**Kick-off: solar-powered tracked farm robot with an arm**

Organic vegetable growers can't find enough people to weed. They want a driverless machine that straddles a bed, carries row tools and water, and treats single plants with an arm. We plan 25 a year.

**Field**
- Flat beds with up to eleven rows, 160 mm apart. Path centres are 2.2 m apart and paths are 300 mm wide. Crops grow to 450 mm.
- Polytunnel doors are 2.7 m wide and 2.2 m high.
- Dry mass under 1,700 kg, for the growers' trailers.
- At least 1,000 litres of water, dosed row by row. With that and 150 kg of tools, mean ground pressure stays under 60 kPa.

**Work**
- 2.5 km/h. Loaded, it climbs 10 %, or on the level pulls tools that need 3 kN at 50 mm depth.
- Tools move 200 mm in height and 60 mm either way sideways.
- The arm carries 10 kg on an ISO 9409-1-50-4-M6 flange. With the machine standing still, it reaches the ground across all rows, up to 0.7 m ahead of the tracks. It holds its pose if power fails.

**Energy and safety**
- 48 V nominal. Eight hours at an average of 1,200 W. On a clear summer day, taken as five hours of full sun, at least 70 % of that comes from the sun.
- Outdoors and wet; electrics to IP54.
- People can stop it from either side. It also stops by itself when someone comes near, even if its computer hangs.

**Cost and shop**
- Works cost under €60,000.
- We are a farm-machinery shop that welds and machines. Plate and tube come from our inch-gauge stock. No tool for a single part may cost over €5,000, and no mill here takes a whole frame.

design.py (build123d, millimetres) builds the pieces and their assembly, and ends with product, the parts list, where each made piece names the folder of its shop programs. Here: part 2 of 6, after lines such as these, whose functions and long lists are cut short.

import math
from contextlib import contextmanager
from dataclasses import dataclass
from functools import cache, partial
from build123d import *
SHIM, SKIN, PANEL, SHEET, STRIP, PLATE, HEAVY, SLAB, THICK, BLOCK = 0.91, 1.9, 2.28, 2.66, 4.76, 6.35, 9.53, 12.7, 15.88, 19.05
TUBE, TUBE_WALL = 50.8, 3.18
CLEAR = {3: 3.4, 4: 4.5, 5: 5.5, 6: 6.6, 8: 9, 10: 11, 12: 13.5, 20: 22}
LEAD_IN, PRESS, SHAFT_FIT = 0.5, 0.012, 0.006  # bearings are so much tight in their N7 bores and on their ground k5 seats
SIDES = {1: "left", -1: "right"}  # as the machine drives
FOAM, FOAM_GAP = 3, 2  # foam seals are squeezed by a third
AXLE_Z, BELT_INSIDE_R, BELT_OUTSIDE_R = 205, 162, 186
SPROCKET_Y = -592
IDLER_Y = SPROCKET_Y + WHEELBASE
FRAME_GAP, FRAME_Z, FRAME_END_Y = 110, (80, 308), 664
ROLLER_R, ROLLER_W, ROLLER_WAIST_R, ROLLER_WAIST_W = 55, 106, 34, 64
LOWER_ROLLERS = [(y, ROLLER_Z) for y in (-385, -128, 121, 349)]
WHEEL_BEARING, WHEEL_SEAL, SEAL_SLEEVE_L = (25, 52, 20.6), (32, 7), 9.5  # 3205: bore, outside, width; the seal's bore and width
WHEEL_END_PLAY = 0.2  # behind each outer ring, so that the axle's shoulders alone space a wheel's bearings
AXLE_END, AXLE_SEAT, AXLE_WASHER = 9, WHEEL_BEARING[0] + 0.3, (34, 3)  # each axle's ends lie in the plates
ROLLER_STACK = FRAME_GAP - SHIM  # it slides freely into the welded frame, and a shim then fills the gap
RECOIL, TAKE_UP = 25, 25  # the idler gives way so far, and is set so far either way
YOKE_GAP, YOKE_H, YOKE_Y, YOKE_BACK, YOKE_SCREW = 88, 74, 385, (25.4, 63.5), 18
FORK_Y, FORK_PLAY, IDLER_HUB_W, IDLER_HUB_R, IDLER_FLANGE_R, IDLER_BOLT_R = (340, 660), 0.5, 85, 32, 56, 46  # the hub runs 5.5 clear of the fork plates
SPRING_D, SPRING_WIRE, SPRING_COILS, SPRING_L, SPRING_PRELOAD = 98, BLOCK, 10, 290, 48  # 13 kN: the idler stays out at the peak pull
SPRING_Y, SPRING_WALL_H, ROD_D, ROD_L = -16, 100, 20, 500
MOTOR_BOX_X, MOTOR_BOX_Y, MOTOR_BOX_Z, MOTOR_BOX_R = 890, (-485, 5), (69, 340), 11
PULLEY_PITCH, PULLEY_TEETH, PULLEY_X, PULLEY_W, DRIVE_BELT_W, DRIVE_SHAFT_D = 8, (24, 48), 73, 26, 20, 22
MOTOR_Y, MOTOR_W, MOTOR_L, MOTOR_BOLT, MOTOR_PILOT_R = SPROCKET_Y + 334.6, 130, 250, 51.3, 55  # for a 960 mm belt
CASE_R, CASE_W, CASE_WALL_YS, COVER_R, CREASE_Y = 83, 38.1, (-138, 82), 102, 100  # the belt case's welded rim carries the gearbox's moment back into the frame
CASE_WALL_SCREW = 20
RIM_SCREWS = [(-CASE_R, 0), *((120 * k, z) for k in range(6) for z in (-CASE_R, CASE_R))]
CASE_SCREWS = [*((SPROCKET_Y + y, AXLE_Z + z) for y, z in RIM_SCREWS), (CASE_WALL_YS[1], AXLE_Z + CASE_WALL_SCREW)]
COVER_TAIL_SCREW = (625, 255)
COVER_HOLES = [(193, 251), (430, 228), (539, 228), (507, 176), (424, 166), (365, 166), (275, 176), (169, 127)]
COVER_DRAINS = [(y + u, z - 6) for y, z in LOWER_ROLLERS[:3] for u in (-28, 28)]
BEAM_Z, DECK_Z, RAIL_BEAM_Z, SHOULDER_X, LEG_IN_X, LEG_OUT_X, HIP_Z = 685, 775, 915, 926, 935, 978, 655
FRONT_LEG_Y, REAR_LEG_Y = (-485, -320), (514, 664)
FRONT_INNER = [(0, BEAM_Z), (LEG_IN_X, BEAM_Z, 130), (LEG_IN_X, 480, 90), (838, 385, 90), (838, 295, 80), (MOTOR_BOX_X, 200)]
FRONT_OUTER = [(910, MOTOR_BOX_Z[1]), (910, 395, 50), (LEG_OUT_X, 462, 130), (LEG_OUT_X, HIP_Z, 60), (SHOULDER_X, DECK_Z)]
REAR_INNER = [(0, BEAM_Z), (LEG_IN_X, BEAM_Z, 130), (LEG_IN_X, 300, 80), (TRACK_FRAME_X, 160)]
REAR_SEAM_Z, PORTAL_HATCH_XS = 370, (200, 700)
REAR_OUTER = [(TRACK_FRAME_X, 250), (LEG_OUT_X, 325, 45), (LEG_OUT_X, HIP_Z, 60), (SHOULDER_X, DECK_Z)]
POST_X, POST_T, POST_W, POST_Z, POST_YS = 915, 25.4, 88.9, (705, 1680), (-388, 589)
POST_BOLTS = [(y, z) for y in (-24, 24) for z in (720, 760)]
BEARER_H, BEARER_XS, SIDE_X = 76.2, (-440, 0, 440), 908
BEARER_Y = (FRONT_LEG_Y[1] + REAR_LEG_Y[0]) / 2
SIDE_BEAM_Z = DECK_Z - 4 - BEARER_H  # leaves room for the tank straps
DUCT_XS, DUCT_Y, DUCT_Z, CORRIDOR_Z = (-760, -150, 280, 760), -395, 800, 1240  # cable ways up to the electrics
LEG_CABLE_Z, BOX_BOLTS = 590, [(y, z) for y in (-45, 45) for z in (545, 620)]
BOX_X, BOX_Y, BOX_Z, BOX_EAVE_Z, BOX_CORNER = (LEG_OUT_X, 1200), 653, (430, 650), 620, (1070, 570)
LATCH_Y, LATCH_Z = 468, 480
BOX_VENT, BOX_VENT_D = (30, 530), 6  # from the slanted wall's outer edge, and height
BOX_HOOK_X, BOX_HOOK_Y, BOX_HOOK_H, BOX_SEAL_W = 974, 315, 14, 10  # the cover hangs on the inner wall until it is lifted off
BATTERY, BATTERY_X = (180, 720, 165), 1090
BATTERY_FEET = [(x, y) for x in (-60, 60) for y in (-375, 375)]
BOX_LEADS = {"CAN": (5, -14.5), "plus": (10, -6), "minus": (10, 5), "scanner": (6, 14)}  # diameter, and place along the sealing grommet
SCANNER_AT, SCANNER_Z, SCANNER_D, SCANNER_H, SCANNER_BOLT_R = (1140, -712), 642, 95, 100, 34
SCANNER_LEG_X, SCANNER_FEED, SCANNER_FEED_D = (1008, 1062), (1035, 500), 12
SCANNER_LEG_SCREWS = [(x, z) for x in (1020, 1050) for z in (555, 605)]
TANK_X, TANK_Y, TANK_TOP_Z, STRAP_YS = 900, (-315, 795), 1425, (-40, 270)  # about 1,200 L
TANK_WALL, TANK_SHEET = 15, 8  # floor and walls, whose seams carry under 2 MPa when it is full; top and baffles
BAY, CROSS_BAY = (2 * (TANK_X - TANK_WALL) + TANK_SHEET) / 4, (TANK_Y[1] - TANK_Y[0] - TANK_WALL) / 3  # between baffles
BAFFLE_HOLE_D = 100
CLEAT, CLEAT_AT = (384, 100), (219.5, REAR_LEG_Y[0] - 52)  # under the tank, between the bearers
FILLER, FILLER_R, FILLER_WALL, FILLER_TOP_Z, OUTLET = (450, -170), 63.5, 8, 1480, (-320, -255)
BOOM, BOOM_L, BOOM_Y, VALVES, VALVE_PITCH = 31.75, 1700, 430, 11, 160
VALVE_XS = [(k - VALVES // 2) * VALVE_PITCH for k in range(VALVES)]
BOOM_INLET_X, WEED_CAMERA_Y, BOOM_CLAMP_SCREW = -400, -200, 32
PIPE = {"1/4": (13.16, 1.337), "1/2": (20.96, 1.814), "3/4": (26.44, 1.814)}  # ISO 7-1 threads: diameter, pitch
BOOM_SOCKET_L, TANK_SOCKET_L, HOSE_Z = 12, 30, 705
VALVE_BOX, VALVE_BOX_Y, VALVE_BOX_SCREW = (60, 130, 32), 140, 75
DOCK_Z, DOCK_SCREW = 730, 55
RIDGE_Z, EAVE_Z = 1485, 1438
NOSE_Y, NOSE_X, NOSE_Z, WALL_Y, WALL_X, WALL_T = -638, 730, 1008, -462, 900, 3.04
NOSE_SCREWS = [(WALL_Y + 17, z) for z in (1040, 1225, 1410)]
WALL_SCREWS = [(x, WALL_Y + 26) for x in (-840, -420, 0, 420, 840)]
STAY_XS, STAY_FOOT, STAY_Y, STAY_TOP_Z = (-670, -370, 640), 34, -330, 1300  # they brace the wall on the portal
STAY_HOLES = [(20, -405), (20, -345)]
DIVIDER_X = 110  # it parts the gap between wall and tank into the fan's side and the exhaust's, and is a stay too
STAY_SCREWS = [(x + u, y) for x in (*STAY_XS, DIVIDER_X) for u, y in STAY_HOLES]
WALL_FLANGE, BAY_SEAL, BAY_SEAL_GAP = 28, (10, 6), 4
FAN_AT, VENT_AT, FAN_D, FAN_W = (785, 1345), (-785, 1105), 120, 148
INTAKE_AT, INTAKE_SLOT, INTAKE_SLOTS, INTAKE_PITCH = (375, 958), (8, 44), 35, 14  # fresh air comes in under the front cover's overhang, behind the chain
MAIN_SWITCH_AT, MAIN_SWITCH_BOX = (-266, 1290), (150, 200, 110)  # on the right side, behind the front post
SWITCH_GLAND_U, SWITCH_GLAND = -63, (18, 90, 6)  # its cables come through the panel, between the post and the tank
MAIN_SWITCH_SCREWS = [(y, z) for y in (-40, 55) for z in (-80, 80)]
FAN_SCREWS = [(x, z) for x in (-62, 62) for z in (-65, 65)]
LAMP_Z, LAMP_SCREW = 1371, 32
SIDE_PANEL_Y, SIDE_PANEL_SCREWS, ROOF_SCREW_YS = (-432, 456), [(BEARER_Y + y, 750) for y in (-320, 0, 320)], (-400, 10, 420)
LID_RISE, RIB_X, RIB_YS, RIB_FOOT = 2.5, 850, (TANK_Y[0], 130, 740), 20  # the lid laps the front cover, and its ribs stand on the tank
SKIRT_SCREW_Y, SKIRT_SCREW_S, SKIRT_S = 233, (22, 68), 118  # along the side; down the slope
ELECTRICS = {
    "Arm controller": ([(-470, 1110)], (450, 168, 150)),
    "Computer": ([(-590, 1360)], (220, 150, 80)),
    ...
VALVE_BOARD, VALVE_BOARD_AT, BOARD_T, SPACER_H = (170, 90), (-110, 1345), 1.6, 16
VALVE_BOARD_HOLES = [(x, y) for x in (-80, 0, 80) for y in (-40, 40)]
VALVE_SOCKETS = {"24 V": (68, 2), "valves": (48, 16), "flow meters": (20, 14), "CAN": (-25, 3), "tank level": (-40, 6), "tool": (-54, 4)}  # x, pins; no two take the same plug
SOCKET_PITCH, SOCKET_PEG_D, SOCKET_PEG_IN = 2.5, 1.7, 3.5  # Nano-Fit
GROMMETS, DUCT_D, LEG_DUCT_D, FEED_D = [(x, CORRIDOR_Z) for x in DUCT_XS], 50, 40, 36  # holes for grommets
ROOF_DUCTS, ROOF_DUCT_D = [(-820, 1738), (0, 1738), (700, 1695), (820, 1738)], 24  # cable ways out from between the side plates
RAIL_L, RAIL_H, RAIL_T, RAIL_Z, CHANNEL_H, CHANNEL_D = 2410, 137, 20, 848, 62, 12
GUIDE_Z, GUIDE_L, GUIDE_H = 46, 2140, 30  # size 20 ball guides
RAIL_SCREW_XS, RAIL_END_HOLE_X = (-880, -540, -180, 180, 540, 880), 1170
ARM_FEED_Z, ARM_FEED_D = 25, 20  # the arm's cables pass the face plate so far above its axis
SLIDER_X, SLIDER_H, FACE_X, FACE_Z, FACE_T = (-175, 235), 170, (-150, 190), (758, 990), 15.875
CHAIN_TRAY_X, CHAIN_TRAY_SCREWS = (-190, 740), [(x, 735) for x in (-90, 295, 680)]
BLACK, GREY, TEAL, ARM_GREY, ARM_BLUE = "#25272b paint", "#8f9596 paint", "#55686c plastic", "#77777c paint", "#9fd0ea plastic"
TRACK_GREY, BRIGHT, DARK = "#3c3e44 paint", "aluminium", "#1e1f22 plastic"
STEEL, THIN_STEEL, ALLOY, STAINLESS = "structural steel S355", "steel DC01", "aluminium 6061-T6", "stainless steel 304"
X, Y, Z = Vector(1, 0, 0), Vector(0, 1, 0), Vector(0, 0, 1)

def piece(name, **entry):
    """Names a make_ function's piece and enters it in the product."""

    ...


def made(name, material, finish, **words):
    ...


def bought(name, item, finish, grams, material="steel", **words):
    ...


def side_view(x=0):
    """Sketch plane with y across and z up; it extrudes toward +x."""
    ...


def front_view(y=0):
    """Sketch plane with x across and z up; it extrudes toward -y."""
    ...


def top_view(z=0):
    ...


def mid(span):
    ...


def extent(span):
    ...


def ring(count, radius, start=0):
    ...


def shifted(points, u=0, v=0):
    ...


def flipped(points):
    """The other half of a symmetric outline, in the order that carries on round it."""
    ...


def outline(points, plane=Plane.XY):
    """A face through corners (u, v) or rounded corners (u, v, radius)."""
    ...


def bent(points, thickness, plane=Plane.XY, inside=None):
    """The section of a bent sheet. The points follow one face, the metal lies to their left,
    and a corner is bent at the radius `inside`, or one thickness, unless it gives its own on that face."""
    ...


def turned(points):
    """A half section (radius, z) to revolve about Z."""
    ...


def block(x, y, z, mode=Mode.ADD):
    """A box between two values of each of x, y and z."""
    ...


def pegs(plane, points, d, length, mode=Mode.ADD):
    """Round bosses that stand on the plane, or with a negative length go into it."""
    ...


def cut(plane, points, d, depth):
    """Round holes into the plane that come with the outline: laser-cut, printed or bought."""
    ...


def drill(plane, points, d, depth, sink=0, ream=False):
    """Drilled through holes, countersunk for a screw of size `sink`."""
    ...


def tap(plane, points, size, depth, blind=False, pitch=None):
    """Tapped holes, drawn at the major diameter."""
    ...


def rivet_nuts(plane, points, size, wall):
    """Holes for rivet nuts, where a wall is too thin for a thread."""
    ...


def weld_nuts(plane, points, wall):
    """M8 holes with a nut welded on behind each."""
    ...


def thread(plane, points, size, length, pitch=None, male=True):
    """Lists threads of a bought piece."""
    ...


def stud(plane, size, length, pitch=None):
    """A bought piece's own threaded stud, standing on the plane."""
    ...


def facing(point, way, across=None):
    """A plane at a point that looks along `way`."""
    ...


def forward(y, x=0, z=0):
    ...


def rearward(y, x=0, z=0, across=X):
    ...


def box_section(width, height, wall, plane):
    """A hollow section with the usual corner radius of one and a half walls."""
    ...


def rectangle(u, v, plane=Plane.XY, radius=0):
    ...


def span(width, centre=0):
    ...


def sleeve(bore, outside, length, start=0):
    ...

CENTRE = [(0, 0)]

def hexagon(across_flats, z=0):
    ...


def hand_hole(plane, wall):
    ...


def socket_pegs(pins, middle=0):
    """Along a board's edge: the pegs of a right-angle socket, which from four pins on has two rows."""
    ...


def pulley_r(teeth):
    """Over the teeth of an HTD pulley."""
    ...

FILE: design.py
@bought("Drive belt", f"toothed belt HTD 960-8M-{DRIVE_BELT_W}", "black rubber", 110, "rubber CR")
def make_drive_belt():
    small, large = (pulley_r(teeth) for teeth in PULLEY_TEETH)
    reach = MOTOR_Y - SPROCKET_Y
    slant = math.degrees(math.acos((large - small) / reach))
    with BuildPart() as part:
        for back, mode in ((2.6, Mode.ADD), (0, Mode.SUBTRACT)):  # its teeth are left off
            with BuildSketch():
                with BuildLine():
                    round_gearbox = CenterArc((0, 0), large + back, slant, 360 - 2 * slant)
                    round_motor = CenterArc((reach, 0), small + back, -slant, 2 * slant)
                    Line(round_gearbox @ 1, round_motor @ 0)
                    Line(round_motor @ 1, round_gearbox @ 0)
                make_face()
            extrude(amount=DRIVE_BELT_W / 2, both=True, mode=mode)
    return part.part


RIM_L = CASE_WALL_YS[1] + SLAB / 2 - SPROCKET_Y
CASE_ROOM = 2 * CASE_R - SLAB


@made("Belt case rim", STEEL, TRACK_GREY)
def make_belt_case_rim():
    """Flat bar, bent round the gearbox's axis, which is its origin; z stands out from the outer track plate."""
    r = CASE_R + SLAB / 2
    with BuildPart() as part:
        extrude(bent([(RIM_L, r), (-r, r, r), (-r, -r, r), (RIM_L, -r)], SLAB), CASE_W)
        tap(top_view(CASE_W), RIM_SCREWS, 6, 16, blind=True)
    return part.part


@made("Belt case wall", STEEL, TRACK_GREY)
def make_belt_case_wall():
    with BuildPart() as part:
        block(span(CASE_ROOM), span(SLAB), (0, CASE_W))
        tap(top_view(CASE_W), [(CASE_WALL_SCREW, 0)], 6, 16, blind=True)
    return part.part


def track_cover(side):
    """The screwed cover over the belt; behind the crease it runs in to the frame. x from its seat on the belt case."""
    nose, tail = COVER_R, COVER_TAIL_SCREW[0] - 25
    section = [(0, SPROCKET_Y - nose), (0, CREASE_Y), (-side * CASE_W, tail), (-side * CASE_W, FRAME_END_Y)]
    shape = [(SPROCKET_Y - nose, AXLE_Z + nose, nose), (SPROCKET_Y - nose, AXLE_Z - nose, nose), (-470, AXLE_Z - nose), (-440, 84), (375, 84), (FRAME_END_Y, 155, 5), (FRAME_END_Y, 280, 5), (CREASE_Y + 20, AXLE_Z + nose)]
    with BuildPart() as part:
        extrude(bent(section[::-side], PANEL), FRAME_Z[1] + 10)
        extrude(outline(shape, side_view()), 2 * CASE_W, both=True, mode=Mode.INTERSECT)
        face = side_view(2 * CASE_W)
        cut(face, [*CASE_SCREWS, COVER_TAIL_SCREW, *COVER_HOLES], CLEAR[6], 4 * CASE_W)
        cut(face, LOWER_ROLLERS, 16, 4 * CASE_W)
        cut(face, COVER_DRAINS, 5, 4 * CASE_W)
    return part.part


make_left_track_cover = made("Left track cover", THIN_STEEL, TRACK_GREY)(partial(track_cover, 1))
make_right_track_cover = made("Right track cover", THIN_STEEL, TRACK_GREY)(partial(track_cover, -1))


def wheel_shoulder(stack):
    """How far the bearings lie from the middle of a wheel that measures `stack` over its seals' sleeves."""
    return stack / 2 - SEAL_SLEEVE_L - WHEEL_BEARING[2]


def wheel_bore(width, stack):
    """Half section of the bore of a roller or hub, from the +z end: two seats for bearing and seal, and the room between."""
    seat, depth = (WHEEL_BEARING[1] - PRESS) / 2, wheel_shoulder(stack) - WHEEL_END_PLAY
    half = [(seat + LEAD_IN, width / 2), (seat, width / 2 - LEAD_IN), (seat, depth), (seat - 3, depth)]
    return half + [(r, -z) for r, z in reversed(half)]


@made("Track roller", "steel C45", "blackened steel")
def make_track_roller():
    half = [(ROLLER_WAIST_R, ROLLER_WAIST_W / 2), (ROLLER_R, ROLLER_WAIST_W / 2), (ROLLER_R, ROLLER_W / 2 - 2), (ROLLER_R - 2, ROLLER_W / 2)]
    with BuildPart() as part:
        revolve(turned([*((r, -z) for r, z in reversed(half)), *half, *wheel_bore(ROLLER_W, ROLLER_STACK)]), Axis.Z)
    return part.part


def axle(stack, tapped):
    seat, shoulder, end = (WHEEL_BEARING[0] + SHAFT_FIT) / 2, wheel_shoulder(stack), stack / 2 + AXLE_END - LEAD_IN
    half = [(15.5, shoulder), (seat, shoulder), (seat, end - LEAD_IN), (seat - LEAD_IN, end), (0, end)]
    with BuildPart() as part:
        revolve(turned([*((r, -z) for r, z in reversed(half)), *half]), Axis.Z)
        for way in (Z, -Z) if tapped else ():
            tap(facing(way * end, way), CENTRE, 10, 25, blind=True)
    return part.part


make_roller_axle = made("Roller axle", "steel C45", "steel")(partial(axle, ROLLER_STACK, True))
make_idler_axle = made("Idler axle", "steel C45", "steel")(partial(axle, YOKE_GAP, False))
make_mud_seal = bought("Mud seal", "triple-lip mud seal 32 x 52 x 7, packed with grease", "black rubber", 22, "rubber NBR")(partial(sleeve, WHEEL_SEAL[0] - 0.3, WHEEL_BEARING[1] + 0.2, WHEEL_SEAL[1]))


@made("Seal sleeve", "stainless steel 420", "stainless steel")
def make_seal_sleeve():
    """The hard, ground face that the seal's lips run on"""
    bore, r, top = WHEEL_BEARING[0] / 2 + 0.03, WHEEL_SEAL[0] / 2, SEAL_SLEEVE_L
    with BuildPart() as part:
        revolve(turned([(bore, 0), (r, 0), (r, top - LEAD_IN), (r - LEAD_IN, top), (bore, top)]), Axis.Z)
    return part.part


@made("Axle shim", STAINLESS, "stainless steel")
def make_axle_shim():
    """Its thickness is picked to suit the frame as welded"""
    with BuildPart() as part:
        extrude(rectangle((-18, 16), span(44), radius=3), SHIM)
        cut(top_view(SHIM), CENTRE, AXLE_SEAT, SHIM)
        block((0, 20), span(AXLE_SEAT), (0, SHIM), Mode.SUBTRACT)
    return part.part


make_axle_washer = bought("Axle washer", "washer DIN 440 R 11 x 34 x 3", "zinc steel", 19)(partial(sleeve, CLEAR[10], *AXLE_WASHER))


@made("Idler wheel", STEEL, BLACK)
def make_idler_wheel():
    face = top_view(BLOCK / 2)
    with BuildPart() as part:
        pegs(face, CENTRE, 2 * BELT_INSIDE_R, -BLOCK)
        cut(face, CENTRE, 2 * IDLER_HUB_R + 0.5, BLOCK)
        cut(face, ring(6, 102, 30), 66, BLOCK)
        tap(face, ring(6, IDLER_BOLT_R), 8, BLOCK)
    return part.part


@made("Idler hub", "steel C45", "blackened steel")
def make_idler_hub():
    end, seat, flange = IDLER_HUB_W / 2, BLOCK / 2, 10
    with BuildPart() as part:
        revolve(turned([(IDLER_HUB_R - 1, -end), (IDLER_HUB_R, 1 - end), (IDLER_HUB_R, seat), (IDLER_FLANGE_R, seat), (IDLER_FLANGE_R, seat + flange), (IDLER_HUB_R, seat + flange), (IDLER_HUB_R, end - 1), (IDLER_HUB_R - 1, end), *wheel_bore(IDLER_HUB_W, YOKE_GAP)]), Axis.Z)
        drill(top_view(seat + flange), ring(6, IDLER_BOLT_R), CLEAR[8], flange)
    return part.part


YOKE_SCREWS = [(YOKE_Y + YOKE_BACK[0] / 2 - IDLER_Y, z) for z in span(2 * YOKE_SCREW)]


@made("Yoke leg", STEEL, "zinc steel")
def make_yoke_leg():
    """Origin on the idler's axis; z points outward."""
    front, (low, high) = YOKE_Y - IDLER_Y - 5, span(YOKE_H)
    with BuildPart() as part:
        extrude(outline([(front, low, 4), (high, low, 10), (high, high, 10), (front, high, 4)]), HEAVY)
        cut(top_view(HEAVY), CENTRE, AXLE_SEAT, HEAVY)
        drill(top_view(HEAVY), YOKE_SCREWS, CLEAR[10], HEAVY, sink=10)
    return part.part


@made("Yoke back", STEEL, "zinc steel")
def make_yoke_back():
    thickness, height = YOKE_BACK
    with BuildPart() as part:
        block(span(YOKE_GAP), span(thickness), span(height))
        tap(front_view(-thickness / 2), CENTRE, ROD_D, thickness)
        for side in SIDES:
            tap(facing((side * YOKE_GAP / 2, 0, 0), X * side, Z), [(z, 0) for _, z in YOKE_SCREWS], 10, 28, blind=True)
    return part.part


@piece("Tension rod", bought=f"ROD M{ROD_D}x{ROD_L}", finish="zinc steel")
def make_tension_rod():
    with BuildPart() as part:
        pegs(Plane.XY, CENTRE, ROD_D, -ROD_L)
    return part.part


make_spring_seat = made("Spring seat", STEEL, BLACK)(partial(sleeve, ROD_D + 1, SPRING_D, SLAB))
make_recoil_stop = made("Recoil stop", STEEL, BLACK)(partial(sleeve, TUBE - 2 * TUBE_WALL, TUBE, SPRING_L - RECOIL))
make_recoil_spring = made("Recoil spring", "spring steel", BLACK)(partial(sleeve, SPRING_D - 2 * SPRING_WIRE, SPRING_D, SPRING_L))

# ---------------------------------------------------------------- portals and battery boxes


def stop_short(points, thickness):
    """Ends a flange that runs at a slant against an upright face where its far corner meets that face."""
    (x0, z0, *_), (x1, z1) = points[-2:]
    back = thickness * abs(z1 - z0) / abs(x1 - x0) / math.hypot(x1 - x0, z1 - z0)
    return [*points[:-1], (x1 - (x1 - x0) * back, z1 - (z1 - z0) * back)]


def portal_plate(half):
    extrude(outline(half[1:] + flipped(half[1:]), front_view()), PLATE / 2, both=True)


FRONT_HALF = [*FRONT_INNER, (MOTOR_BOX_X, MOTOR_BOX_Z[1]), *FRONT_OUTER, (POST_X, DECK_Z), (POST_X, RAIL_BEAM_Z)]
RAIL_SCREWS = [(x, z) for x in RAIL_SCREW_XS for z in (-GUIDE_Z, GUIDE_Z)]
CHAIN_FEED = (DUCT_XS[1], 735)  # where the cables leave the portal for the chain
BOOM_FEED = (DUCT_XS[2], 735)  # where they leave it for the valves, lift and weed camera


@made("Front portal face", STEEL, BLACK)
def make_front_portal_face():
    face = front_view(-PLATE / 2)
    with BuildPart() as part:
        portal_plate(FRONT_HALF)
        cut(face, [CHAIN_FEED], FEED_D, PLATE)
        weld_nuts(face, shifted(RAIL_SCREWS, 0, RAIL_Z), PLATE)
        tap(face, CHAIN_TRAY_SCREWS, 6, PLATE)
    return part.part


@made("Front portal back", STEEL, BLACK)
def make_front_portal_back():
    with BuildPart() as part:
        portal_plate(FRONT_HALF)
        cut(front_view(-PLATE / 2), [BOOM_FEED], DUCT_D, PLATE)
    return part.part


@made("Rear portal plate", STEEL, BLACK)
def make_rear_portal_plate():
    face = front_view(-PLATE / 2)
    with BuildPart() as part:
        portal_plate([*REAR_INNER, *REAR_OUTER])
        cut(face, [BOOM_FEED], DUCT_D, PLATE)
        tap(face, [(side * DOCK_SCREW, DOCK_Z) for side in SIDES], 6, PLATE)
    return part.part


def leg_width(leg):
    """Between a portal's two plates."""
    return extent(leg) - 2 * PLATE


def inner_flange(points, leg, hatches=()):
    knee, foot = (Vector(x, 0, z) for x, z, *_ in points[-2:])
    down = (foot - knee).normalized()
    with BuildPart() as part:
        extrude(bent(stop_short(points, STRIP), STRIP, front_view()), leg_width(leg) / 2, both=True)
        cut(facing(foot - down * 25, Y.cross(down)).offset(2 * STRIP), CENTRE, 10, 4 * STRIP)  # drains the leg
        for x in hatches:
            hand_hole(facing((x, 0, BEAM_Z), -Z, X), STRIP)
    return part.part


def outer_flange(points, leg, notch, cable_way):
    """The outside of a leg. The post stands in its notch, and the battery box is bolted to it."""
    face = side_view(LEG_OUT_X)
    with BuildPart() as part:
        extrude(bent(points, STRIP, front_view()), leg_width(leg) / 2, both=True)
        extrude(rectangle(span(notch), (0, 200), slope().shift_origin(slope().from_local_coords((0, -82))), 4), -2 * STRIP, mode=Mode.SUBTRACT)
        if cable_way:
            cut(face, [(0, LEG_CABLE_Z)], LEG_DUCT_D + 12, STRIP)
        weld_nuts(face, BOX_BOLTS, STRIP)
    return part.part


def slope(side=1, y=0):
    """The plane of a portal's sloping end, from its top edge; v runs up the slope."""
    return facing((side * SHOULDER_X, y, DECK_Z), (side * (DECK_Z - HIP_Z), 0, LEG_OUT_X - SHOULDER_X), Y * side)


make_front_inner_flange = made("Front inner flange", STEEL, BLACK)(partial(inner_flange, FRONT_INNER, FRONT_LEG_Y, PORTAL_HATCH_XS))
make_rear_foot_flange = made("Rear foot flange", STEEL, BLACK)(partial(inner_flange, [(LEG_IN_X, REAR_SEAM_Z), *REAR_INNER[2:]], REAR_LEG_Y))
make_front_outer_flange = made("Front outer flange", STEEL, GREY)(partial(outer_flange, FRONT_OUTER, FRONT_LEG_Y, 122, True))
make_rear_outer_flange = made("Rear outer flange", STEEL, GREY)(partial(outer_flange, REAR_OUTER, REAR_LEG_Y, 96, False))


@made("Rear inner flange", STEEL, BLACK)
def make_rear_inner_flange():
    with BuildPart() as part:
        extrude(bent([*REAR_INNER[:2], (LEG_IN_X, REAR_SEAM_Z)], STRIP, front_view()), leg_width(REAR_LEG_Y) / 2, both=True)
    return part.part


def post_pad(leg, post_y, top):
    with BuildPart() as part:
        extrude(rectangle(span(leg_width(leg)), (POST_Z[0] - 8, top), side_view()), SLAB / 2, both=True)
        tap(side_view(SLAB / 2), shifted(POST_BOLTS, post_y - mid(leg)), 10, SLAB)
    return part.part


make_front_post_pad = made("Front post pad", STEEL, BLACK)(partial(post_pad, FRONT_LEG_Y, POST_YS[0], RAIL_BEAM_Z))
make_rear_post_pad = made("Rear post pad", STEEL, BLACK)(partial(post_pad, REAR_LEG_Y, POST_YS[1], DECK_Z))


@made("Front portal top", STEEL, BLACK)
def make_front_portal_top():
    with BuildPart() as part:
        extrude(rectangle(span(2 * (POST_X - SLAB)), span(leg_width(FRONT_LEG_Y), mid(FRONT_LEG_Y))), -PLATE)
        cut(Plane.XY, [(x, DUCT_Y) for x in DUCT_XS], DUCT_D, PLATE)
        tap(Plane.XY, WALL_SCREWS + STAY_SCREWS, 6, PLATE)
    return part.part


@made("Rear portal top", STEEL, BLACK)
def make_rear_portal_top():
    with BuildPart() as part:
        extrude(rectangle(span(2 * (POST_X - SLAB)), span(leg_width(REAR_LEG_Y))), -PLATE)
    return part.part


BEARER_L = REAR_LEG_Y[0] - FRONT_LEG_Y[1]


def bearer(nuts):
    """`nuts`: for each size, the places along its underside."""
    with BuildPart() as part:
        extrude(box_section(TUBE, BEARER_H, TUBE_WALL, front_view()), BEARER_L / 2, both=True)
        for size, ys in nuts.items():
            rivet_nuts(facing((0, -BEARER_Y, -BEARER_H / 2), -Z, Y), [(y, 0) for y in ys], size, TUBE_WALL)
    return part.part


make_tank_bearer = made("Tank bearer", STEEL, BLACK)(partial(bearer, {8: span(2 * BOOM_CLAMP_SCREW, BOOM_Y)}))
make_middle_bearer = made("Middle bearer", STEEL, BLACK)(partial(bearer, {8: [WEED_CAMERA_Y], 5: span(2 * VALVE_BOX_SCREW, VALVE_BOX_Y)}))


@made("Side beam", STEEL, BLACK)
def make_side_beam():
    with BuildPart() as part:
        extrude(box_section(TUBE, BEARER_H, TUBE_WALL, front_view()), BEARER_L / 2, both=True)
        rivet_nuts(side_view(TUBE / 2), shifted(SIDE_PANEL_SCREWS, -BEARER_Y, -SIDE_BEAM_Z - BEARER_H / 2), 5, TUBE_WALL)
    return part.part


def on_slope(down, under=0):
    """(x, z) of a point so far down the portal's sloping end and so far under it."""
    point = slope().from_local_coords((0, -down, -under))
    return point.X, point.Z


@made("Skirt bracket", STEEL, BLACK)
def make_skirt_bracket():
    seat, z = slope().offset(-SKIN), SIDE_BEAM_Z - SHEET
    knee = on_slope(0, SKIN)[0] + (on_slope(0, SKIN)[1] - z) * (LEG_OUT_X - SHOULDER_X) / (DECK_Z - HIP_Z)
    with BuildPart() as part:
        extrude(bent([(SIDE_X - 40, z), (knee, z), on_slope(8, SKIN)], SHEET, front_view()), 15, both=True)
        rivet_nuts(seat, [(0, -down) for down in SKIRT_SCREW_S], 6, SHEET)
    return part.part


def box_top(x, under=0):
    """Height of the battery box's sloping top, or of a face so far under it."""
    fall = (BOX_Z[1] - BOX_EAVE_Z) / extent(BOX_X)
    return BOX_Z[1] - (x - BOX_X[0]) * fall - under * math.hypot(1, fall)


def both_ends(half):
    """A plan that is the same toward -y as toward +y."""
    return [*((x, -y, *radius) for x, y, *radius in reversed(half)), *half]


BOX_LIP_X = BOX_X[1] - SKIN - FOAM_GAP
BOX_PLAN = both_ends([(BOX_X[0], BOX_Y), (BOX_CORNER[0], BOX_Y), (BOX_LIP_X, BOX_CORNER[1])])
COVER_PLAN = both_ends([(BOX_HOOK_X - 1, BOX_HOOK_Y), (BOX_X[0] + 1, BOX_HOOK_Y), (BOX_X[0] + 1, BOX_Y), (BOX_CORNER[0], BOX_Y), (BOX_X[1] - 6, BOX_CORNER[1] + 2), (BOX_X[1] + 1, BOX_CORNER[1] + 2)])
LATCHES = [(-LATCH_Y, LATCH_Z), (LATCH_Y, LATCH_Z)]
BOX_FLOOR_X, BOX_LIP_Y, BOX_LIP_Z = BOX_LIP_X - STRIP - 8, BOX_CORNER[1] - 3, (BOX_Z[0], LATCH_Z + 20)


def box_vent(side):
    """The vent's seat on the slanted wall."""
    knee, end = (Vector(x, y, BOX_VENT[1]) for x, y in BOX_PLAN[1::-1])
    along = (end - knee).normalized()
    return Plane(on_side(side) * facing(end - along * BOX_VENT[0], along.cross(Z), along).location)


def battery_box(side):
    face, wall = side_view(side * BOX_X[0] + SHEET), BOX_X[0] + SHEET
    under = SKIN + FOAM_GAP
    eave = [(BOX_X[0], box_top(wall, under)), (wall, box_top(wall, under)), (BOX_X[1], box_top(BOX_X[1], under)), (BOX_X[1], BOX_Z[1] + 5), (BOX_X[0], BOX_Z[1] + 5)]
    end = on_side(side) * forward(-BOX_Y).location
    with BuildPart() as part:
        extrude(bent([(side * x, y) for x, y in BOX_PLAN][::-side], SHEET, top_view(BOX_Z[0])), extent(BOX_Z))
        extrude(outline([(side * x, z) for x, z in eave], front_view()), 2 * BOX_Y, both=True, mode=Mode.SUBTRACT)
        for leg in (FRONT_LEG_Y, REAR_LEG_Y):
            cut(face, shifted(BOX_BOLTS, mid(leg)), CLEAR[8], 2 * SHEET)
        cut(face, [(mid(FRONT_LEG_Y), LEG_CABLE_Z)], LEG_DUCT_D, 2 * SHEET)
        cut(Plane(end), [SCANNER_FEED], SCANNER_FEED_D, SHEET)
        cut(box_vent(side), CENTRE, BOX_VENT_D, SHEET)
        rivet_nuts(Plane(end), SCANNER_LEG_SCREWS, 6, SHEET)
    return part.part


make_left_battery_box = made("Left battery box", THIN_STEEL, GREY)(partial(battery_box, 1))
make_right_battery_box = made("Right battery box", THIN_STEEL, GREY)(partial(battery_box, -1))


@made("Battery floor", STEEL, GREY)
def make_battery_floor():
    """Its lip closes the box against what the track throws up, and takes the cover's seal and latches."""
    edge, wall = BOX_FLOOR_X, BOX_Y - SHEET
    half = [(BOX_X[0] + SHEET, wall, SHEET + 1), (BOX_CORNER[0] - 0.8, wall), (edge, BOX_CORNER[1] + 5)]
    with BuildPart() as part:
        extrude(outline(both_ends(half), top_view(BOX_Z[0])), STRIP)
        extrude(bent([(edge - 10, BOX_Z[0]), (BOX_LIP_X, BOX_Z[0]), (BOX_LIP_X, BOX_LIP_Z[1])], STRIP, front_view(), 7), BOX_LIP_Y, both=True)
        weld_nuts(side_view(BOX_LIP_X), LATCHES, STRIP)
        weld_nuts(top_view(BOX_Z[0] + STRIP), shifted(BATTERY_FEET, BATTERY_X), STRIP)
    return part.part

@bought("Corner seal", "non-sag polyurethane sealing resin", "#8f9596 plastic", 5, "resin")
def make_corner_seal():
    """Fills the bend's relief between the floor, its lip and the slanted wall; z = 0 halfway up the lip"""
    knee, end = (Vector(*point) for point in BOX_PLAN[-2:])
    along = (end - knee).normalized()
    tip = end + along.cross(Z) * SHEET
    root = tip - along * ((tip.X - BOX_FLOOR_X) / along.X)
    with BuildPart() as part:
        extrude(outline([(BOX_FLOOR_X, BOX_LIP_Y), (tip.X, BOX_LIP_Y), (tip.X, tip.Y), (root.X, root.Y)]), extent(BOX_LIP_Z) / 2, both=True)
    return part.part


@made("Battery cover", THIN_STEEL, GREY)
def make_battery_cover():
    top = box_top(BOX_HOOK_X)
    with BuildPart() as part:
        extrude(bent([(BOX_X[1], BOX_Z[0]), (BOX_X[1], BOX_EAVE_Z), (BOX_HOOK_X, top), (BOX_HOOK_X, top - BOX_HOOK_H)], SKIN, front_view()), BOX_Y + 5, both=True)
        extrude(outline(COVER_PLAN), 2 * BOX_Z[1], mode=Mode.INTERSECT)
        cut(side_view(BOX_X[1]), LATCHES, CLEAR[8], SKIN)
    return part.part


@bought("Battery seal", "self-adhesive closed-cell EPDM strip, 3 thick", "black rubber", 30, "foam")
def make_battery_seal():
    """All round the cover's inside, drawn at its free thickness"""
    inner, side, width = BOX_X[0] + 1, BOX_X[1] - SKIN, BOX_SEAL_W
    room = [(inner + width, BOX_Y - width), (BOX_CORNER[0] - 3, BOX_Y - width), (side - 8, BOX_CORNER[1] - width), (side + 2, BOX_CORNER[1] - width)]
    with BuildPart() as part:
        extrude(bent([(side, LATCH_Z - 15), (side, box_top(side, SKIN), 4), (inner, box_top(inner, SKIN))], FOAM, front_view()), BOX_Y + 5, both=True)
        extrude(outline(COVER_PLAN), 2 * BOX_Z[1], mode=Mode.INTERSECT)
        extrude(outline(both_ends(room), top_view(LATCH_Z + 15)), BOX_Z[1], mode=Mode.SUBTRACT)
        cut(side_view(side), LATCHES, CLEAR[8], FOAM)
    return part.part


SCANNER_BOLTS = ring(4, SCANNER_BOLT_R, 45)


@made("Scanner bracket", STEEL, GREY)
def make_scanner_bracket():
    """Drawn for the front of the left box."""
    (x, y), (near, far), r = SCANNER_AT, SCANNER_LEG_X, SCANNER_D / 2 - 1.5
    plan = [(near, -BOX_Y), (near, -BOX_Y - 50, 10), (x - r, y - r, 20), (x + r, y - r, r), (x + r, y + r, r), (far, y + r), (far, -BOX_Y)]
    with BuildPart() as part:
        extrude(bent([(-BOX_Y, SCANNER_Z - 100), (-BOX_Y, SCANNER_Z), (y - SCANNER_D, SCANNER_Z)], STRIP, side_view(near), 7), x + SCANNER_D - near)
        extrude(outline(plan), 2 * SCANNER_Z, mode=Mode.INTERSECT)
        cut(forward(-BOX_Y - STRIP), SCANNER_LEG_SCREWS, CLEAR[6], STRIP)
        cut(top_view(SCANNER_Z), shifted(SCANNER_BOLTS, x, y), CLEAR[5], STRIP)
        cut(top_view(SCANNER_Z), [SCANNER_AT], 24, STRIP)
    return part.part


@bought("Safety scanner", "outdoor 3D safety laser scanner 24 V 8 W, PL d, 4 m protective field, two safe outputs, IP67", DARK, 1100, "aluminium")
def make_safety_scanner():
    r, underside = SCANNER_D / 2, facing((0, 0, 0), -Z, X)
    with BuildPart() as part:
        revolve(turned([(0, 0), (r, 0, 2), (r, 30), (r - 3, 30), (r - 3, SCANNER_H - 14), (r, SCANNER_H - 14), (r, SCANNER_H, 5), (0, SCANNER_H)]), Axis.Z)
        pegs(underside, CENTRE, 14, 16)  # keyed M12 socket
        tap(underside, SCANNER_BOLTS, 5, 10)
    return part.part


@bought("Cover latch", "captive slotted latch screw M8, stainless", "stainless steel", 30, STAINLESS)
def make_cover_latch():
    with BuildPart() as part:
        revolve(turned([(0, 0), (13, 0), (13, 2), (10, 5), (0, 5)]), Axis.Z)
        block(span(2), span(14), (2.5, 5), Mode.SUBTRACT)
        stud(facing((0, 0, 0), -Z), 8, 16)
    return part.part


@bought("Battery", "LiFePO4 battery 51.2 V 100 Ah with 125 A breaker, protection board, thermistors and CAN", "#2b3a55 paint", 45000)
def make_battery():
    width, length, height = BATTERY
    with BuildPart() as part:
        extrude(rectangle(span(width), span(length), radius=8), height)
        extrude(rectangle(span(width - 20), span(length + 60), radius=8), 4)
        cut(top_view(4), BATTERY_FEET, CLEAR[8], 4)
        for y in (-1, 1):
            block((-25, 25), (y * length / 2, y * (length / 2 + 14)), (105, 140))  # two-pole power socket
    return part.part


# ---------------------------------------------------------------- tank and water

TANK_INSIDE_Y = (TANK_Y[0] + TANK_WALL, TANK_Y[1] - TANK_WALL)
TANK_INSIDE_Z = (DECK_Z + TANK_WALL, TANK_TOP_Z - TANK_SHEET)


@made("Tank floor", "PP", TEAL)
def make_tank_floor():
    with BuildPart() as part:
        extrude(rectangle(span(2 * TANK_X), TANK_Y), TANK_WALL)
        cut(top_view(TANK_WALL), [OUTLET], 24, TANK_WALL)
    return part.part


@made("Tank top", "PP", TEAL)
def make_tank_top():
    with BuildPart() as part:
        extrude(rectangle(span(2 * TANK_X), TANK_Y), -TANK_SHEET)
        cut(Plane.XY, [FILLER], 2 * (FILLER_R - FILLER_WALL), TANK_SHEET)
    return part.part


@made("Tank end", "PP", TEAL)
def make_tank_end():
    with BuildPart() as part:
        extrude(rectangle(span(2 * TANK_X), TANK_INSIDE_Z, front_view()), TANK_WALL / 2, both=True)
    return part.part


@made("Tank side", "PP", TEAL)
def make_tank_side():
    with BuildPart() as part:
        extrude(rectangle(TANK_INSIDE_Y, TANK_INSIDE_Z, side_view()), TANK_WALL / 2, both=True)
    return part.part


def baffle(length, holes):
    """Damps the water and ties the walls together; water passes at its foot and air over its top."""
    low, high = TANK_INSIDE_Z
    with BuildPart() as part:
        extrude(rectangle(span(length), (low, high - 40), side_view()), TANK_SHEET / 2, both=True)
        cut(side_view(TANK_SHEET / 2), [(y, z) for y in holes for z in (low, low + 300)], BAFFLE_HOLE_D, TANK_SHEET)
    return part.part


make_tank_baffle = made("Tank baffle", "PP", TEAL)(partial(baffle, extent(TANK_INSIDE_Y), (-CROSS_BAY, 0, CROSS_BAY)))
make_tank_cross_baffle = made("Tank cross baffle", "PP", TEAL)(partial(baffle, BAY - TANK_SHEET, [0]))


@made("Tank cleat", "PP", TEAL)
def make_tank_cleat():
    """Keeps the tank from sliding aside or to the rear."""
    with BuildPart() as part:
        extrude(rectangle(span(CLEAT[0]), span(CLEAT[1]), radius=10), -TANK_WALL)
    return part.part


def pipe_socket(size, outside, length):
    with BuildPart() as part:
        pegs(Plane.XY, CENTRE, outside, length)
        tap(top_view(length), CENTRE, PIPE[size][0], length, pitch=PIPE[size][1])
    return part.part


def pipe_stud(plane, size, length):
    """A taper pipe thread, which goes in with sealant."""
    stud(plane, PIPE[size][0], length, PIPE[size][1])


make_tank_socket = bought("Tank socket", "PP welding socket Rp 3/4 with steel ring", TEAL, 30, "PP")(partial(pipe_socket, "3/4", 42, TANK_SOCKET_L))
make_valve_socket = bought("Valve socket", "welding socket Rp 1/4, stainless", "stainless steel", 11, STAINLESS)(partial(pipe_socket, "1/4", 18, BOOM_SOCKET_L))
make_inlet_socket = bought("Inlet socket", "welding socket Rp 1/2, stainless", "stainless steel", 20, STAINLESS)(partial(pipe_socket, "1/2", 26.4, BOOM_SOCKET_L))


FILLER_CAP, FILLER_BORE_R, FILLER_PITCH = "vented screw cap with float valve and flat seal", FILLER_R - FILLER_WALL, 4


@bought("Filler neck", "PP weld-on tank neck DN 110 with inside thread", TEAL, 150, "PP")
def make_filler_neck():
    height = FILLER_TOP_Z - TANK_TOP_Z
    with BuildPart() as part:
        pegs(Plane.XY, CENTRE, 2 * FILLER_R, height)
        cut(top_view(height), CENTRE, 2 * FILLER_BORE_R, height)
        thread(top_view(height), CENTRE, 2 * FILLER_BORE_R, -30, FILLER_PITCH, male=False)
    return part.part


@bought("Filler cap", FILLER_CAP, "#7c8284 plastic", 260, "PP")
def make_filler_cap():
    """z = 0 on the neck's rim."""
    plug, rim, depth = FILLER_BORE_R, FILLER_R + 6, 22
    with BuildPart() as part:
        revolve(turned([(0, 16), (rim, 16, 5), (rim, FOAM_GAP), (plug, FOAM_GAP), (plug, 1 - depth), (plug - 1, -depth), (plug - 6, -depth), (plug - 6, 10), (0, 10)]), Axis.Z)
        cut(top_view(16), ring(12, rim + 4), 14, 16)  # flutes for the fingers
        thread(Plane.XY, CENTRE, 2 * plug, -depth, FILLER_PITCH)
    return part.part


make_filler_seal = bought("Filler seal", FILLER_CAP, "black rubber", 8, "rubber EPDM")(partial(sleeve, 2 * FILLER_BORE_R, 2 * FILLER_R, 2.4, FOAM_GAP - 2.4))


@bought("Tank strap", "endless ratchet strap 50 mm", "#d9822b fabric", 900, "fabric")
def make_tank_strap():
    half = [(BEARER_XS[-1] + TUBE / 2, DECK_Z - BEARER_H), (SIDE_X - TUBE - 25, DECK_Z), (TANK_X, DECK_Z), (TANK_X, TANK_TOP_Z)]
    outside = [(half[0][0] + 0.2, half[0][1] - 2), (half[1][0] + 0.2, DECK_Z - 2), (TANK_X + 2, DECK_Z - 2), (TANK_X + 2, TANK_TOP_Z + 2)]
    with BuildPart() as part:
        for points, mode in ((outside, Mode.ADD), (half, Mode.SUBTRACT)):
            extrude(outline(points + flipped(points), front_view()), 25, both=True, mode=mode)
    return part.part


STOP_COCK = "ball valve R 3/4 with strainer, level sensor and hose tail"
COCK_Z, COCK_L = DECK_Z - TANK_SOCKET_L, 62


@bought("Stop cock", STOP_COCK, "brass", 520, "brass")
def make_stop_cock():
    with BuildPart() as part:
        extrude(hexagon(36), -12)
        pegs(top_view(-12), CENTRE, 42, 12 - COCK_L)
        pegs(facing((0, 0, HOSE_Z - COCK_Z), Y), CENTRE, 19, 60)
        pipe_stud(Plane.XY, "3/4", 16)
        cut(top_view(16), CENTRE, 18, COCK_L + 4)
        cut(facing((0, 60, HOSE_Z - COCK_Z), Y), CENTRE, 15, 60)
    return part.part


@bought("Stop cock handle", STOP_COCK, "#e01818 plastic", 30, "PP")
def make_stop_cock_handle():
    with BuildPart() as part:
        extrude(rectangle(span(14), span(14), top_view(-COCK_L), 4), -48)
    return part.part


@made("Boom", STAINLESS, "stainless steel")
def make_boom():
    with BuildPart() as part:
        extrude(box_section(BOOM, BOOM, TUBE_WALL, side_view()), BOOM_L / 2, both=True)
        drill(front_view(-BOOM / 2), [(x, 0) for x in VALVE_XS], 10, TUBE_WALL)
        drill(front_view(-BOOM / 2), [(BOOM_INLET_X, 0)], 16, TUBE_WALL)
    return part.part


@made("Boom end", STAINLESS, "stainless steel")
def make_boom_end():
    with BuildPart() as part:
        extrude(rectangle(span(BOOM), span(BOOM), radius=1.5 * TUBE_WALL), SHEET)
    return part.part


@made("Boom clamp", STAINLESS, "stainless steel")
def make_boom_clamp():
    wall, depth = BOOM / 2 + 1, -BOOM
    with BuildPart() as part:
        extrude(bent([(42, 0), (wall, 0), (wall, depth), (-wall, depth), (-wall, 0), (-42, 0)], SKIN, side_view()), 12, both=True)
        cut(Plane.XY, [(0, y) for y in span(2 * BOOM_CLAMP_SCREW)], CLEAR[8], SKIN)
    return part.part


@bought("Water valve", "direct-acting solenoid valve R 1/4, 24 V 6 W, with flow meter and nozzle", DARK, 260, "PA6-GF30")
def make_water_valve():
    """Its stud points along -z, and the nozzle along -y."""
    with BuildPart() as part:
        extrude(hexagon(19), 6)
        extrude(rectangle(span(36), span(28), top_view(6), 4), 40)
        pegs(top_view(46), CENTRE, 26, 32)  # coil
        pegs(facing((0, -14, 26), -Y), CENTRE, 14, 22)
        pipe_stud(facing((0, 0, 0), -Z), "1/4", 11)
        cut(facing((0, 0, -11), -Z), CENTRE, 7, 41)
        cut(facing((0, -36, 26), -Y), CENTRE, 6, 38)
    return part.part


@bought("Hose tail", "hose tail 19 mm, R 1/2", "brass", 45, "brass")
def make_hose_tail():
    with BuildPart() as part:
        extrude(hexagon(22), 7)
        pegs(top_view(7), CENTRE, 19, 30)
        pipe_stud(facing((0, 0, 0), -Z), "1/2", 11)
        cut(top_view(37), CENTRE, 15, 48)
    return part.part


make_hose_clip = bought("Hose clip", "stepless ear clip for a 25 mm hose, stainless", "stainless steel", 5, STAINLESS)(partial(sleeve, 19, 26.5, 7))  # with the hose's wall in it


@bought("Valve junction box", "junction box IP67 with twelve M12 sockets and two trunk cables", DARK, 320, "PA6-GF30")
def make_valve_junction_box():
    width, length, height = VALVE_BOX
    with BuildPart() as part:
        extrude(rectangle(span(length), span(width), radius=5), height)
        extrude(rectangle(span(2 * VALVE_BOX_SCREW + 16), span(24), radius=5), 3)
        cut(top_view(3), [(u, 0) for u in span(2 * VALVE_BOX_SCREW)], CLEAR[5], 3)
    return part.part


@bought("Dock contacts", "charging contact plate, two poles 60 A and a pilot, dead until docked", DARK, 400, "PA6-GF30")
def make_dock_contacts():
    with BuildPart() as part:
        extrude(rectangle(span(2 * DOCK_SCREW + 24), span(60), radius=6), 6)
        extrude(rectangle(span(2 * DOCK_SCREW - 20), span(60), radius=6), 22)
        cut(top_view(6), [(u, 0) for u in span(2 * DOCK_SCREW)], CLEAR[6], 6)
    return part.part


# ---------------------------------------------------------------- covers and electrics


def gable(x):
    """Height of the body's top, under its lid."""
    return RIDGE_Z - (RIDGE_Z - EAVE_Z) * abs(x) / SIDE_X


def trim_to_gable(under=0):
    reach = SIDE_X + 20
    extrude(outline([(-reach, gable(reach) - under), (0, RIDGE_Z - under), (reach, gable(reach) - under), (reach, RIDGE_Z + 50), (-reach, RIDGE_Z + 50)], front_view()), 1000, both=True, mode=Mode.SUBTRACT)


def lid_plane(x, y):
    """The top of the lid at x, y."""
    normal = Vector(math.copysign(RIDGE_Z - EAVE_Z, x), 0, SIDE_X).normalized()
    return facing(Vector(x, y, gable(x) + LID_RISE) + normal * SKIN, normal, Y)


def lid_section(reach, y, rise=0):
    return bent([(x, gable(x) + rise) for x in (-reach, 0, reach)], SKIN, front_view(y))


def unit_feet(width, height):
    """The screw holes in the two flanges of an electrical unit."""
    return [(x, z) for x in span(width + 16) for z in (span(height - 24) if height > 140 else (0,))]


NOSE_HALF = [(NOSE_X, NOSE_Y), (WALL_X + SKIN, WALL_Y - BAY_SEAL_GAP), (WALL_X + SKIN, WALL_Y + WALL_FLANGE)]


def facet(side):
    """The middle of the front cover's slanted corner, at the height of its lamp."""
    (x0, y0), (x1, y1) = NOSE_HALF[:2]
    return facing((side * (x0 + x1) / 2, (y0 + y1) / 2, LAMP_Z), (side * (y1 - y0), x0 - x1, 0), (x1 - x0, side * (y1 - y0), 0))


@made("Electrics wall", THIN_STEEL, GREY)
def make_electrics_wall():
    face, bend = front_view(WALL_Y), 2 * WALL_T
    with BuildPart() as part:
        extrude(bent([(-WALL_X, WALL_Y + WALL_FLANGE), (-WALL_X, WALL_Y), (WALL_X, WALL_Y), (WALL_X, WALL_Y + WALL_FLANGE)], WALL_T, top_view(RAIL_BEAM_Z + bend + 3)), RIDGE_Z - RAIL_BEAM_Z)
        extrude(bent([(WALL_Y, RAIL_BEAM_Z + 30), (WALL_Y, RAIL_BEAM_Z), (WALL_Y + 36, RAIL_BEAM_Z)], WALL_T, side_view()), WALL_X - 12, both=True)
        trim_to_gable(1)
        cut(face, GROMMETS, DUCT_D, WALL_T)
        cut(face, [FAN_AT, VENT_AT], FAN_D + 1, WALL_T)
        with BuildSketch(face), Locations(INTAKE_AT), GridLocations(INTAKE_PITCH, 0, INTAKE_SLOTS, 1):
            SlotOverall(*INTAKE_SLOT[::-1], rotation=90)
        extrude(amount=-WALL_T, mode=Mode.SUBTRACT)
        rivet_nuts(rearward(WALL_Y + WALL_T), [(x, -z) for place in (FAN_AT, VENT_AT) for x, z in shifted(FAN_SCREWS, *place)], 4, WALL_T)
        cut(top_view(RAIL_BEAM_Z + WALL_T), WALL_SCREWS, CLEAR[6], WALL_T)
        rivet_nuts(face, [p for places, (width, height, _) in ELECTRICS.values() for place in places for p in shifted(unit_feet(width, height), *place)], 5, WALL_T)
        tap(face, shifted(VALVE_BOARD_HOLES, *VALVE_BOARD_AT), 3, WALL_T)
        for side in SIDES:
            rivet_nuts(facing((side * WALL_X, 0, 0), X * side, Y), [(y, side * z) for y, z in NOSE_SCREWS], 5, WALL_T)
    return part.part


@made("Wall stay", THIN_STEEL, GREY)
def make_wall_stay():
    front, foot = WALL_Y + WALL_T, RAIL_BEAM_Z
    shape = [(front, foot + 13), (front, STAY_TOP_Z), (front + 15, STAY_TOP_Z), (STAY_Y, foot + 20), (STAY_Y, foot), (front + 39, foot), (front + 39, foot + 13)]
    with BuildPart() as part:
        extrude(bent([(0, STAY_TOP_Z), (0, foot), (STAY_FOOT, foot)], WALL_T, front_view(STAY_Y)), STAY_Y - front)
        extrude(outline(shape, side_view()), 2 * STAY_FOOT, both=True, mode=Mode.INTERSECT)
        cut(top_view(foot + WALL_T), STAY_HOLES, CLEAR[6], WALL_T)
    return part.part


DIVIDER_Y, DIVIDER_TOP_Z = TANK_Y[0] - BAY_SEAL_GAP, gable(DIVIDER_X) + LID_RISE - BAY_SEAL_GAP


@made("Air divider", THIN_STEEL, GREY)
def make_air_divider():
    front, foot = WALL_Y + WALL_T, RAIL_BEAM_Z
    with BuildPart() as part:
        extrude(bent([(0, DIVIDER_TOP_Z), (0, foot), (STAY_FOOT, foot)], WALL_T, front_view(DIVIDER_Y)), DIVIDER_Y - front)
        block(span(4 * STAY_FOOT), (front, front + 39), (foot, foot + 13), Mode.SUBTRACT)
        cut(top_view(foot + WALL_T), STAY_HOLES, CLEAR[6], WALL_T)
    return part.part


@bought("Divider seal", "self-adhesive closed-cell EPDM edge profile with a bead 10 x 6", "black rubber", 30, "foam")
def make_divider_seal():
    """Along the divider's top and rear edges, where it presses on lid and tank; drawn at its free size."""
    (width, bead), grip, front, foot = BAY_SEAL, 8, WALL_Y + WALL_FLANGE + 1, RAIL_BEAM_Z + 10
    corners = [(front, DIVIDER_TOP_Z - grip), (DIVIDER_Y - grip, DIVIDER_TOP_Z - grip), (DIVIDER_Y - grip, foot), (DIVIDER_Y + bead, foot), (DIVIDER_Y + bead, DIVIDER_TOP_Z + bead), (front, DIVIDER_TOP_Z + bead)]
    with BuildPart() as part:
        extrude(outline(corners, side_view(WALL_T / 2)), width / 2, both=True)
        block((0, WALL_T), (front, DIVIDER_Y), (foot, DIVIDER_TOP_Z), Mode.SUBTRACT)
    return part.part


MAIN_SWITCH = "enclosed two-pole battery disconnector 58 V DC 250 A, IP66, with rear glands and padlockable handle"


@bought("Main switch", MAIN_SWITCH, DARK, 1600, "PA6-GF30 V0")
def make_main_switch():
    """z stands out from the side panel."""
    (width, height, depth), (gland_w, gland_h, gland_l) = MAIN_SWITCH_BOX, SWITCH_GLAND
    with BuildPart() as part:
        extrude(rectangle(span(width), span(height), radius=14), depth)
        fillet(part.edges().group_by(Axis.Z)[-1], 10)
        extrude(rectangle(span(gland_w, SWITCH_GLAND_U), span(gland_h), radius=6), -gland_l)
        cut(top_view(depth), CENTRE, 16, 10)
        tap(facing((0, 0, 0), -Z, X), MAIN_SWITCH_SCREWS, 5, 12)
    return part.part


@bought("Main switch handle", MAIN_SWITCH, DARK, 40, "PA6-GF30 V0")
def make_main_switch_handle():
    with BuildPart() as part:
        revolve(turned([(0, -10), (8, -10), (8, 0), (32, 0), (32, 5), (0, 5)]), Axis.Z)
        extrude(rectangle(span(14), span(62), top_view(5), 5), 18)
        cut(side_view(7), [(20, 14)], 8, 14)  # for the padlock
    return part.part


@bought("Bay seal", "self-adhesive closed-cell EPDM strip 10 x 6", "black rubber", 50, "foam")
def make_bay_seal():
    """A frame on the wall. The cover's floor presses into it, and its top and sides slide over it; drawn at its free size."""
    width, thickness = BAY_SEAL
    with BuildPart() as part:
        for inset, mode in ((0, Mode.ADD), (width, Mode.SUBTRACT)):
            x, low, rise = WALL_X + 1 - inset, NOSE_Z - (width + SKIN) / 2 + inset, 1.5 - inset
            extrude(outline([(-x, low), (x, low), (x, gable(x) + rise), (0, RIDGE_Z + rise), (-x, gable(x) + rise)], front_view(WALL_Y)), thickness, mode=mode)
    return part.part


def filter_unit(depth):
    """A louvre with a filter mat. It stands on the wall's back, and reaches so deep into the bay."""
    with BuildPart() as part:
        extrude(rectangle(span(FAN_W), span(FAN_W), radius=6), 3)
        extrude(rectangle(span(FAN_W), span(FAN_D - 4), radius=6), 14)
        pegs(Plane.XY, CENTRE, FAN_D, -depth)
        cut(Plane.XY, CENTRE, FAN_D - 8, depth)
        with GridLocations(0, 13, 1, 8):
            Box(FAN_W - 24, 8, 28, mode=Mode.SUBTRACT)
        cut(top_view(3), FAN_SCREWS, CLEAR[4], 3)
    return part.part


make_filter_fan = bought("Filter fan", "filter fan 24 V 6 W, 100 m3/h, IP54", "#c9cbc8 plastic", 450, "ABS")(partial(filter_unit, 45))
make_exhaust_filter = bought("Exhaust filter", "exhaust filter with louvre, IP54", "#c9cbc8 plastic", 140, "ABS")(partial(filter_unit, 16))


def electrical_unit(name, fins):
    """A cased unit on two flanges, with its sockets on the top and bottom edges; z stands out from the wall."""
    width, height, depth = ELECTRICS[name][1]
    with BuildPart() as part:
        extrude(rectangle(span(width + 32), span(height), radius=4), 3)
        extrude(rectangle(span(width), span(height), radius=4), depth)
        if fins:
            with Locations((0, 0, depth)), GridLocations(width / (fins + 1), 0, fins, 1):
                Box(width / (fins + 1) / 2, height, 24, mode=Mode.SUBTRACT)
        with Locations((0, 0, 25)), GridLocations(width / 2, height, 2, 2):
            Box(min(width / 3, 36), 16, 22)  # keyed sockets
        cut(top_view(3), unit_feet(width, height), CLEAR[5], 3)
    return part.part


def electrical(name, item, finish, grams, fins=0):
    return bought(name, item, finish, grams, "aluminium")(partial(electrical_unit, name, fins))


make_arm_controller = electrical("Arm controller", "arm control box 48 V DC 1200 W with safety inputs", BRIGHT, 4300)
make_computer = electrical("Computer", "fanless vision computer 24 V 60 W with satellite receiver, inertial sensor, modem and Ethernet switch", BLACK, 3200, 9)
make_safety_controller = electrical("Safety controller", "two-channel safety controller 24 V 5 W with sixteen safe inputs, and twelve safe outputs with time delay", "#e8c411 plastic", 450)
make_track_inverter = electrical("Track inverter", "motor inverter 48 V 80 A, 160 A peak, with CAN, brake output and two-channel safe stop input (SS1, STO)", BRIGHT, 1700, 6)
make_rail_servo_drive = electrical("Rail servo drive", "six-axis servo drive 48 V, 15 A an axis, with CAN, brake outputs and two-channel safe stop input (SS1, STO)", BLACK, 1100, 4)
make_solar_charger = electrical("Solar charger", "MPPT boost charger 48 V 45 A with four fused 50 V panel inputs, isolator and dock inlet", "#2a62b0 paint", 3000, 8)
make_converter = electrical("Converter", "DC converter 48 V to 24 V 480 W", BRIGHT, 1100, 7)
make_contactor = electrical("Contactor", "contactor 48 V 250 A with 24 V coil, mirror contact and precharge", DARK, 450)
make_main_fuse = electrical("Main fuse", "250 A fuse with bus bars, and fuses for charger and converter", "#b02020 plastic", 600)
make_fuse_box = electrical("Fuse box", "four-way fuse box 58 V with return bus bar: 2 x 100 A, 2 x 40 A", DARK, 400)
make_branch_fuse_box = electrical("Branch fuse box", "six-way blade fuse box 32 V with return bus bar: 7.5 A, 5 A, 3 A, 3 x 2 A", DARK, 150)


@made("Valve board", "FR4", "green")
def make_valve_board():
    with BuildPart() as part:
        extrude(rectangle(span(VALVE_BOARD[0]), span(VALVE_BOARD[1])), BOARD_T)
        cut(top_view(BOARD_T), VALVE_BOARD_HOLES, 3.2, BOARD_T)
        cut(top_view(BOARD_T), [(x, SOCKET_PEG_IN - VALVE_BOARD[1] / 2) for middle, pins in VALVE_SOCKETS.values() for x in socket_pegs(pins, middle)], SOCKET_PEG_D, BOARD_T)
    return part.part


def grommet(hole, wall, bore):
    r = hole / 2
    with BuildPart() as part:
        revolve(turned([(bore / 2, 3), (r + 4, 3), (r + 4, 0), (r, 0), (r, -wall), (1.08 * r, -wall), (r, -wall - 3), (bore / 2, -wall - 3)]), Axis.Z)
    return part.part


def grommet_for(name, hole, wall, kind="rubber grommet", bore=None):
    return bought(f"{name} grommet", f"{kind} for a {hole} mm hole in a {wall} mm wall", "black rubber", hole // 4, "rubber EPDM")(partial(grommet, hole, wall, bore or 0.84 * hole))


make_wall_grommet = grommet_for("Wall", DUCT_D, WALL_T, "multi-cable sealing grommet IP54")  # its pierced membrane is left off
make_scanner_grommet = grommet_for("Scanner", SCANNER_FEED_D, SHEET, "sealing grommet IP67", 6)
make_portal_grommet = grommet_for("Portal", DUCT_D, PLATE)
make_feed_grommet = grommet_for("Feed", FEED_D, PLATE, "multi-cable sealing grommet IP54")  # likewise
make_arm_grommet = grommet_for("Arm", ARM_FEED_D, FACE_T, "sealing grommet IP67 for two flat cables,", 7)
make_box_vent = bought("Box vent", f"push-in membrane vent IP67 for a {BOX_VENT_D} mm hole", "#8f9596 plastic", 1, "rubber EPDM")(partial(grommet, BOX_VENT_D, SHEET, 2))
make_screen_grommet = grommet_for("Screen", FEED_D, PANEL)
make_roof_grommet = grommet_for("Roof", ROOF_DUCT_D, STRIP)


@bought("Battery grommet", f"split four-cable sealing grommet IP65 for a {LEG_DUCT_D} mm hole in a {SHEET} mm wall", "black rubber", 12, "rubber EPDM")
def make_battery_grommet():
    """It sits in the box's own wall, and grips each cable in a hole of its own."""
    blank = grommet(LEG_DUCT_D, SHEET, 0)
    with BuildPart() as part:
        add(blank)
        for d, u in BOX_LEADS.values():
            cut(top_view(3), [(u, 0)], d, SHEET + 6)
    return part.part


@made("Front cover", THIN_STEEL, GREY)
def make_front_cover():
    with BuildPart() as part:
        extrude(bent(flipped(NOSE_HALF) + NOSE_HALF, SKIN, top_view(NOSE_Z)), RIDGE_Z - NOSE_Z)
        trim_to_gable()
        cut(side_view(SIDE_X), NOSE_SCREWS, CLEAR[5], 2 * SIDE_X)
        for side in SIDES:
            cut(facet(side), CENTRE, 12, SKIN)
            rivet_nuts(facet(side), [(-LAMP_SCREW, 0), (LAMP_SCREW, 0)], 4, SKIN)
    return part.part


@made("Front cover top", THIN_STEEL, GREY)
def make_front_cover_top():
    """It runs on over the wall and under the lid, so that no joint lies over the electrics."""
    with BuildPart() as part:
        extrude(lid_section(SIDE_X, WALL_Y + WALL_FLANGE), WALL_Y + WALL_FLANGE - NOSE_Y + 5)
        extrude(outline(flipped(NOSE_HALF) + NOSE_HALF), 2 * RIDGE_Z, mode=Mode.INTERSECT)
    return part.part


@made("Front cover floor", THIN_STEEL, GREY)
def make_front_cover_floor():
    with BuildPart() as part:
        extrude(outline(flipped(NOSE_HALF[:2]) + NOSE_HALF[:2]), -SKIN)
    return part.part
